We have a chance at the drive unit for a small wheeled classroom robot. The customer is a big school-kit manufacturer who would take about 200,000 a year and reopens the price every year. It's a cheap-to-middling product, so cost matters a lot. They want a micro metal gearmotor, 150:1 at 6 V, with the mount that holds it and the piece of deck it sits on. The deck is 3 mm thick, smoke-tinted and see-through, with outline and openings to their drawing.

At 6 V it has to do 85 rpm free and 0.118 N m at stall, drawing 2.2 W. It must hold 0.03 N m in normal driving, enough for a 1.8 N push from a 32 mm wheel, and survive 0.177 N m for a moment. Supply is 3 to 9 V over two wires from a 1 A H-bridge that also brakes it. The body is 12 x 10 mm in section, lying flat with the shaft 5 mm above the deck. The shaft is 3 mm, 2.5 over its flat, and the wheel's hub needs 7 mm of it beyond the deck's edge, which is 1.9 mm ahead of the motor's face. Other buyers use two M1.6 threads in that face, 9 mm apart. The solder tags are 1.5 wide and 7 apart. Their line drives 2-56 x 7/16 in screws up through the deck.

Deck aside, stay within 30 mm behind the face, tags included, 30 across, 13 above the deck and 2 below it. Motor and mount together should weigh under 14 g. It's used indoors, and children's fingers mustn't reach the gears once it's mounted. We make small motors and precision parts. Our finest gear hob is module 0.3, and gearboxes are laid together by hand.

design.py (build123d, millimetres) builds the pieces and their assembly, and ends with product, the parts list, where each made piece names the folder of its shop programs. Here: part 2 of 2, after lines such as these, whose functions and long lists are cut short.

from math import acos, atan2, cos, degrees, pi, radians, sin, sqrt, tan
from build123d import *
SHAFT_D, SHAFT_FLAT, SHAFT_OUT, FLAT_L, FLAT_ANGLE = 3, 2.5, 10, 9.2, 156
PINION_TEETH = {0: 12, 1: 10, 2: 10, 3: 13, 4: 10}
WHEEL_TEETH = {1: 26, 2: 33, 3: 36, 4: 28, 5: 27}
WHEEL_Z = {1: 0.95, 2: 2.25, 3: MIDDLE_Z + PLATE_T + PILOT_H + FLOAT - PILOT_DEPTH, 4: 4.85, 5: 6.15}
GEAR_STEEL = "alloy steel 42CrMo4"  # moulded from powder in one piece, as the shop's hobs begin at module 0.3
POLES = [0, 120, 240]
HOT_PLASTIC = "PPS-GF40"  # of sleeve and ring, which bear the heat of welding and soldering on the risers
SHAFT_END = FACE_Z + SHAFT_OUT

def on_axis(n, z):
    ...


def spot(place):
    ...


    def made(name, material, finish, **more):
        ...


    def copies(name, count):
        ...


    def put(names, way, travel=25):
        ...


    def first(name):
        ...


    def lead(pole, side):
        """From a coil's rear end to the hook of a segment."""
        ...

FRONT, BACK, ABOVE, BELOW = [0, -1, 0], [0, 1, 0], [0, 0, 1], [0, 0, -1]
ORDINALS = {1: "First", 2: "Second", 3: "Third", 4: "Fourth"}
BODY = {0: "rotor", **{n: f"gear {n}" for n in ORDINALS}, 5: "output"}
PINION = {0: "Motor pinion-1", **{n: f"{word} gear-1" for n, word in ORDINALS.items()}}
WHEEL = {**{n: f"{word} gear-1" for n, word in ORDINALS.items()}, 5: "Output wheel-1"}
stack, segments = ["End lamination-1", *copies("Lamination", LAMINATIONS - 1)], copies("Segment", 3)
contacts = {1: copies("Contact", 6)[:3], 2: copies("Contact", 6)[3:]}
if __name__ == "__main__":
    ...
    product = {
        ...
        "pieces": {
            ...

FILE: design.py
            **made("Output bush", "brass C360", "brass"),
            **made("Output shaft", "stainless steel 420", "stainless steel"),
            **made("Output wheel", GEAR_STEEL, "steel"),
            **made("Fourth gear", GEAR_STEEL, "steel"),
            **made("Third gear", GEAR_STEEL, "steel"),
            **made("Second gear", GEAR_STEEL, "steel"),
            **made("First gear", GEAR_STEEL, "steel"),
            **made("Motor pinion", GEAR_STEEL, "steel"),
            **made("Can", "steel DC01", "zinc steel", set=True),
            "Magnet": {"bought": "bonded neodymium arc magnet 11 x 8.7 x 8", "material": "bonded neodymium", "finish": "dark grey paint", "grams": 0.41},  # magnetised in the can, along x
            **made("Front bearing", "sintered bronze", "bronze"),
            **made("Rotor bearing", "sintered bronze", "bronze"),
            **made("Rotor shaft", "stainless steel 420", "stainless steel"),
            **made("End lamination", "electrical steel M270-35A", "steel"),
            **made("Lamination", "electrical steel M270-35A", "steel"),
            "Core coat": {"bought": "epoxy resin powder for slot insulation, class F, fused on 0.1 thick", "material": "resin", "finish": "#3f7d5a plastic", "grams": 0.04},
            "Coil": {"bought": "enamelled copper winding wire 0.063, 225 turns, 24 ohm", "material": "copper", "finish": "copper", "grams": 0.13},
            **made("Thrust collar", "PA6", "#d8d2b8 plastic"),
            "Thrust washer": {"bought": "nylon washer 1 x 2.2 x 0.2", "material": "PA6", "finish": "white plastic"},
            **made("Oil washer", "PA6", "#d8d2b8 plastic"),
            **made("Commutator sleeve", HOT_PLASTIC, "#6b5a3c plastic"),
            **made("Segment", "copper", "silver"),
            **made("Retaining ring", HOT_PLASTIC, "#6b5a3c plastic"),
            "Varistor": {"bought": "ring varistor 6.4 x 4.6 x 0.5, three electrodes, 12 V", "material": "ceramic", "finish": "dark grey paint", "grams": 0.04},
            **made("End cap", "PA6-GF30", "black plastic", set=True),
            **made("Terminal", "brass C260", "silver", set=True),
            **made("Brush", "phosphor bronze", "bronze", flexible=True),
            "Contact": {"bought": "contact tape AgPd30 0.3 x 0.05, cut to 1.2", "material": "silver-palladium metal", "finish": "silver", "grams": 0.0002},
        },
        "bodies": {
            "frame": ["Chassis-1"],
            "output": ["Output shaft-1", WHEEL[5]],
            **{BODY[n]: [WHEEL[n]] for n in ORDINALS},
            "rotor": ["Rotor shaft-1", PINION[0], *stack, "Core coat-1", *copies("Coil", 3), "Thrust collar-1", "Thrust washer-1", "Oil washer-1", "Commutator sleeve-1", *segments, "Retaining ring-1", "Varistor-1"],
        },
        "joins": [
            *[[name, "Rear plate-1", "stake"] for name in copies("Post", 2)],
            ["Short pin-1", "Rear plate-1", "press"], ["Long pin-1", "Rear plate-1", "press"], ["Front pin-1", "Middle plate-1", "press"],
            ["Output bush-1", "Front plate-1", "press"], [WHEEL[5], "Output shaft-1", "press"],
            *[[name, "Rotor shaft-1", "press"] for name in (PINION[0], *stack, "Thrust collar-1", "Commutator sleeve-1", "Oil washer-1")],
            *[[sheet, below, "press"] for below, sheet in zip(stack, stack[1:])],
            ["Core coat-1", stack[0], "glue"],
            ["Retaining ring-1", "Commutator sleeve-1", "press"],
            *[["Retaining ring-1", name, "glue"] for name in (*segments, "Commutator sleeve-1")],  # epoxy runs in between ring, risers and ridges
            *[[name, "Varistor-1", "solder"] for name in segments],
            *[[name, "Core coat-1", "tie"] for name in copies("Coil", 3)],
            *[[name, "Can-1", "glue"] for name in copies("Magnet", 2)],
            ["Front bearing-1", "Can-1", "press"], ["End cap-1", "Rotor bearing-1", "stake"], ["Can-1", "End cap-1", "stake"],
            *[[name, "End cap-1", "stake"] for name in copies("Terminal", 2)],
            *[[f"Terminal-{k}", f"Brush-{k}", "stake"] for k in (1, 2)],
            *[[name, f"Brush-{k}", "weld"] for k in (1, 2) for name in contacts[k]],
        ],
        "joints": [{"name": BODY[n], "type": "hinge", "on": "frame", "moves": BODY[n], "at": spot(on_axis(n, WHEEL_Z.get(n, 0))), "axis": FRONT} for n in sorted(BODY, reverse=True)],
        "couples": [{"follows": BODY[n - 1], "drive": BODY[n], "ratio": -WHEEL_TEETH[n] / PINION_TEETH[n - 1], "between": [PINION[n - 1], WHEEL[n]]} for n in sorted(WHEEL, reverse=True)],
        # At 6 V: 85 rpm free, 0.118 N m at stall, a quarter of that for good
        "drives": [{"joint": "output", "by": ["Magnet-1", "Coil-1"], "rated": 0.03, "peak": 0.118, "speed": 510, "brake": False}],
        # The payload is the pull of the rated torque at the rim of a 32 mm wheel
        "tools": [{"on": "Output shaft-1", "at": spot(on_axis(5, SHAFT_END - FLAT_L / 2)), "payload_kg": 0.18}],
        # One rail: 6 V (3 to 9 V), 0.05 A free and 0.36 A at stall, from the host's 1 A H-bridge, which also stops and brakes the motor.
        # The two solder tags are the connector: tag, brush, contacts, segment, three coils in delta, segment, contacts, brush, tag. No encoder, brake or fan.
        # Each coil's two ends are welded to the hooks of two segments.
        "cables": [lead(pole, side) for pole in POLES for side in (-1, 1)],
        "order": [
            {"group": "commutator", "steps": [first("Commutator sleeve-1"), *[put(name, BACK) for name in segments], put("Retaining ring-1", BACK)]},
            {"group": "core", "steps": [first(stack[0]), *[put(name, FRONT, 2) for name in stack[1:]]]},  # stacked in the die, a sheet a stroke
            {"group": "armature", "steps": [  # core, collar and oil washer are each pressed once, to a stop in the press
                first("Rotor shaft-1"), put("@core", FRONT), {"put": ["Core coat-1"], "in_place": "poured"}, put("@commutator", BACK),
                {"put": copies("Coil", 3), "in_place": "wound"}, put("Varistor-1", BACK), put("Oil washer-1", BACK), put("Thrust collar-1", FRONT), put("Thrust washer-1", FRONT)]},
            *[{"group": f"brush arm {k}", "steps": [first(f"Brush-{k}"), *[put(name, [0, 0, -way], 1) for name in contacts[k]], put(f"Terminal-{k}", [way, 0, 0], 5)]} for k, way in ((1, 1), (2, -1))],
            {"group": "cap", "steps": [first("End cap-1"), put("Rotor bearing-1", FRONT), put("@brush arm 1", FRONT), put("@brush arm 2", FRONT)]},
            {"group": "cage", "steps": [first("Rear plate-1"), put(copies("Post", 2), FRONT), put(["Short pin-1", "Long pin-1"], FRONT)]},
            {"group": "middle", "steps": [first("Middle plate-1"), put("Front pin-1", FRONT)]},
            {"group": "spindle", "steps": [first("Output shaft-1"), put(WHEEL[5], BACK)]},
            {"group": "face", "steps": [first("Front plate-1"), put("Output bush-1", BACK)]},
            {"group": "gearmotor", "steps": [  # teeth and pins are greased and the commutator gets contact oil as they go in, with no piece for either
                first("Can-1"), put("Front bearing-1", BACK), put(copies("Magnet", 2), BACK), put("@armature", BACK), put("@cap", BACK), put(PINION[0], FRONT),
                put("@cage", FRONT), put(copies("Motor screw", 2), FRONT), put(WHEEL[1], FRONT), put(WHEEL[2], FRONT), put("@middle", FRONT),
                put(copies("Spacer sleeve", 2), FRONT), put(WHEEL[3], FRONT), put(WHEEL[4], FRONT), put("@spindle", FRONT), put("@face", FRONT), put(copies("Face screw", 2), FRONT)]},
            first("Chassis-1"), put("@gearmotor", ABOVE), put("Bracket-1", ABOVE),
            put(copies("Nut", 2), ABOVE), put(copies("Bracket screw", 2), BELOW),
        ],
        "show": [{"move": {"output": 720}, "seconds": 3, "steady": True}, {"move": {"output": 0}, "seconds": 3, "steady": True}],
        "stands": False, "mounted": ["Chassis-1"], "part_of": "small wheeled robot",
        "spec": {
            "grams": 19.6,  # 9.6 for the gearmotor, with an estimated 2 for bracket and screws and 8 for the chassis
            "mates": [["Front plate-1", "M1.6"]],
            "volts": 6, "watts": 2.2,  # at stall
            "loads": [{"joint": "output", "newton_metres": 0.177}],  # the gearbox's limit for a moment
        },
    }
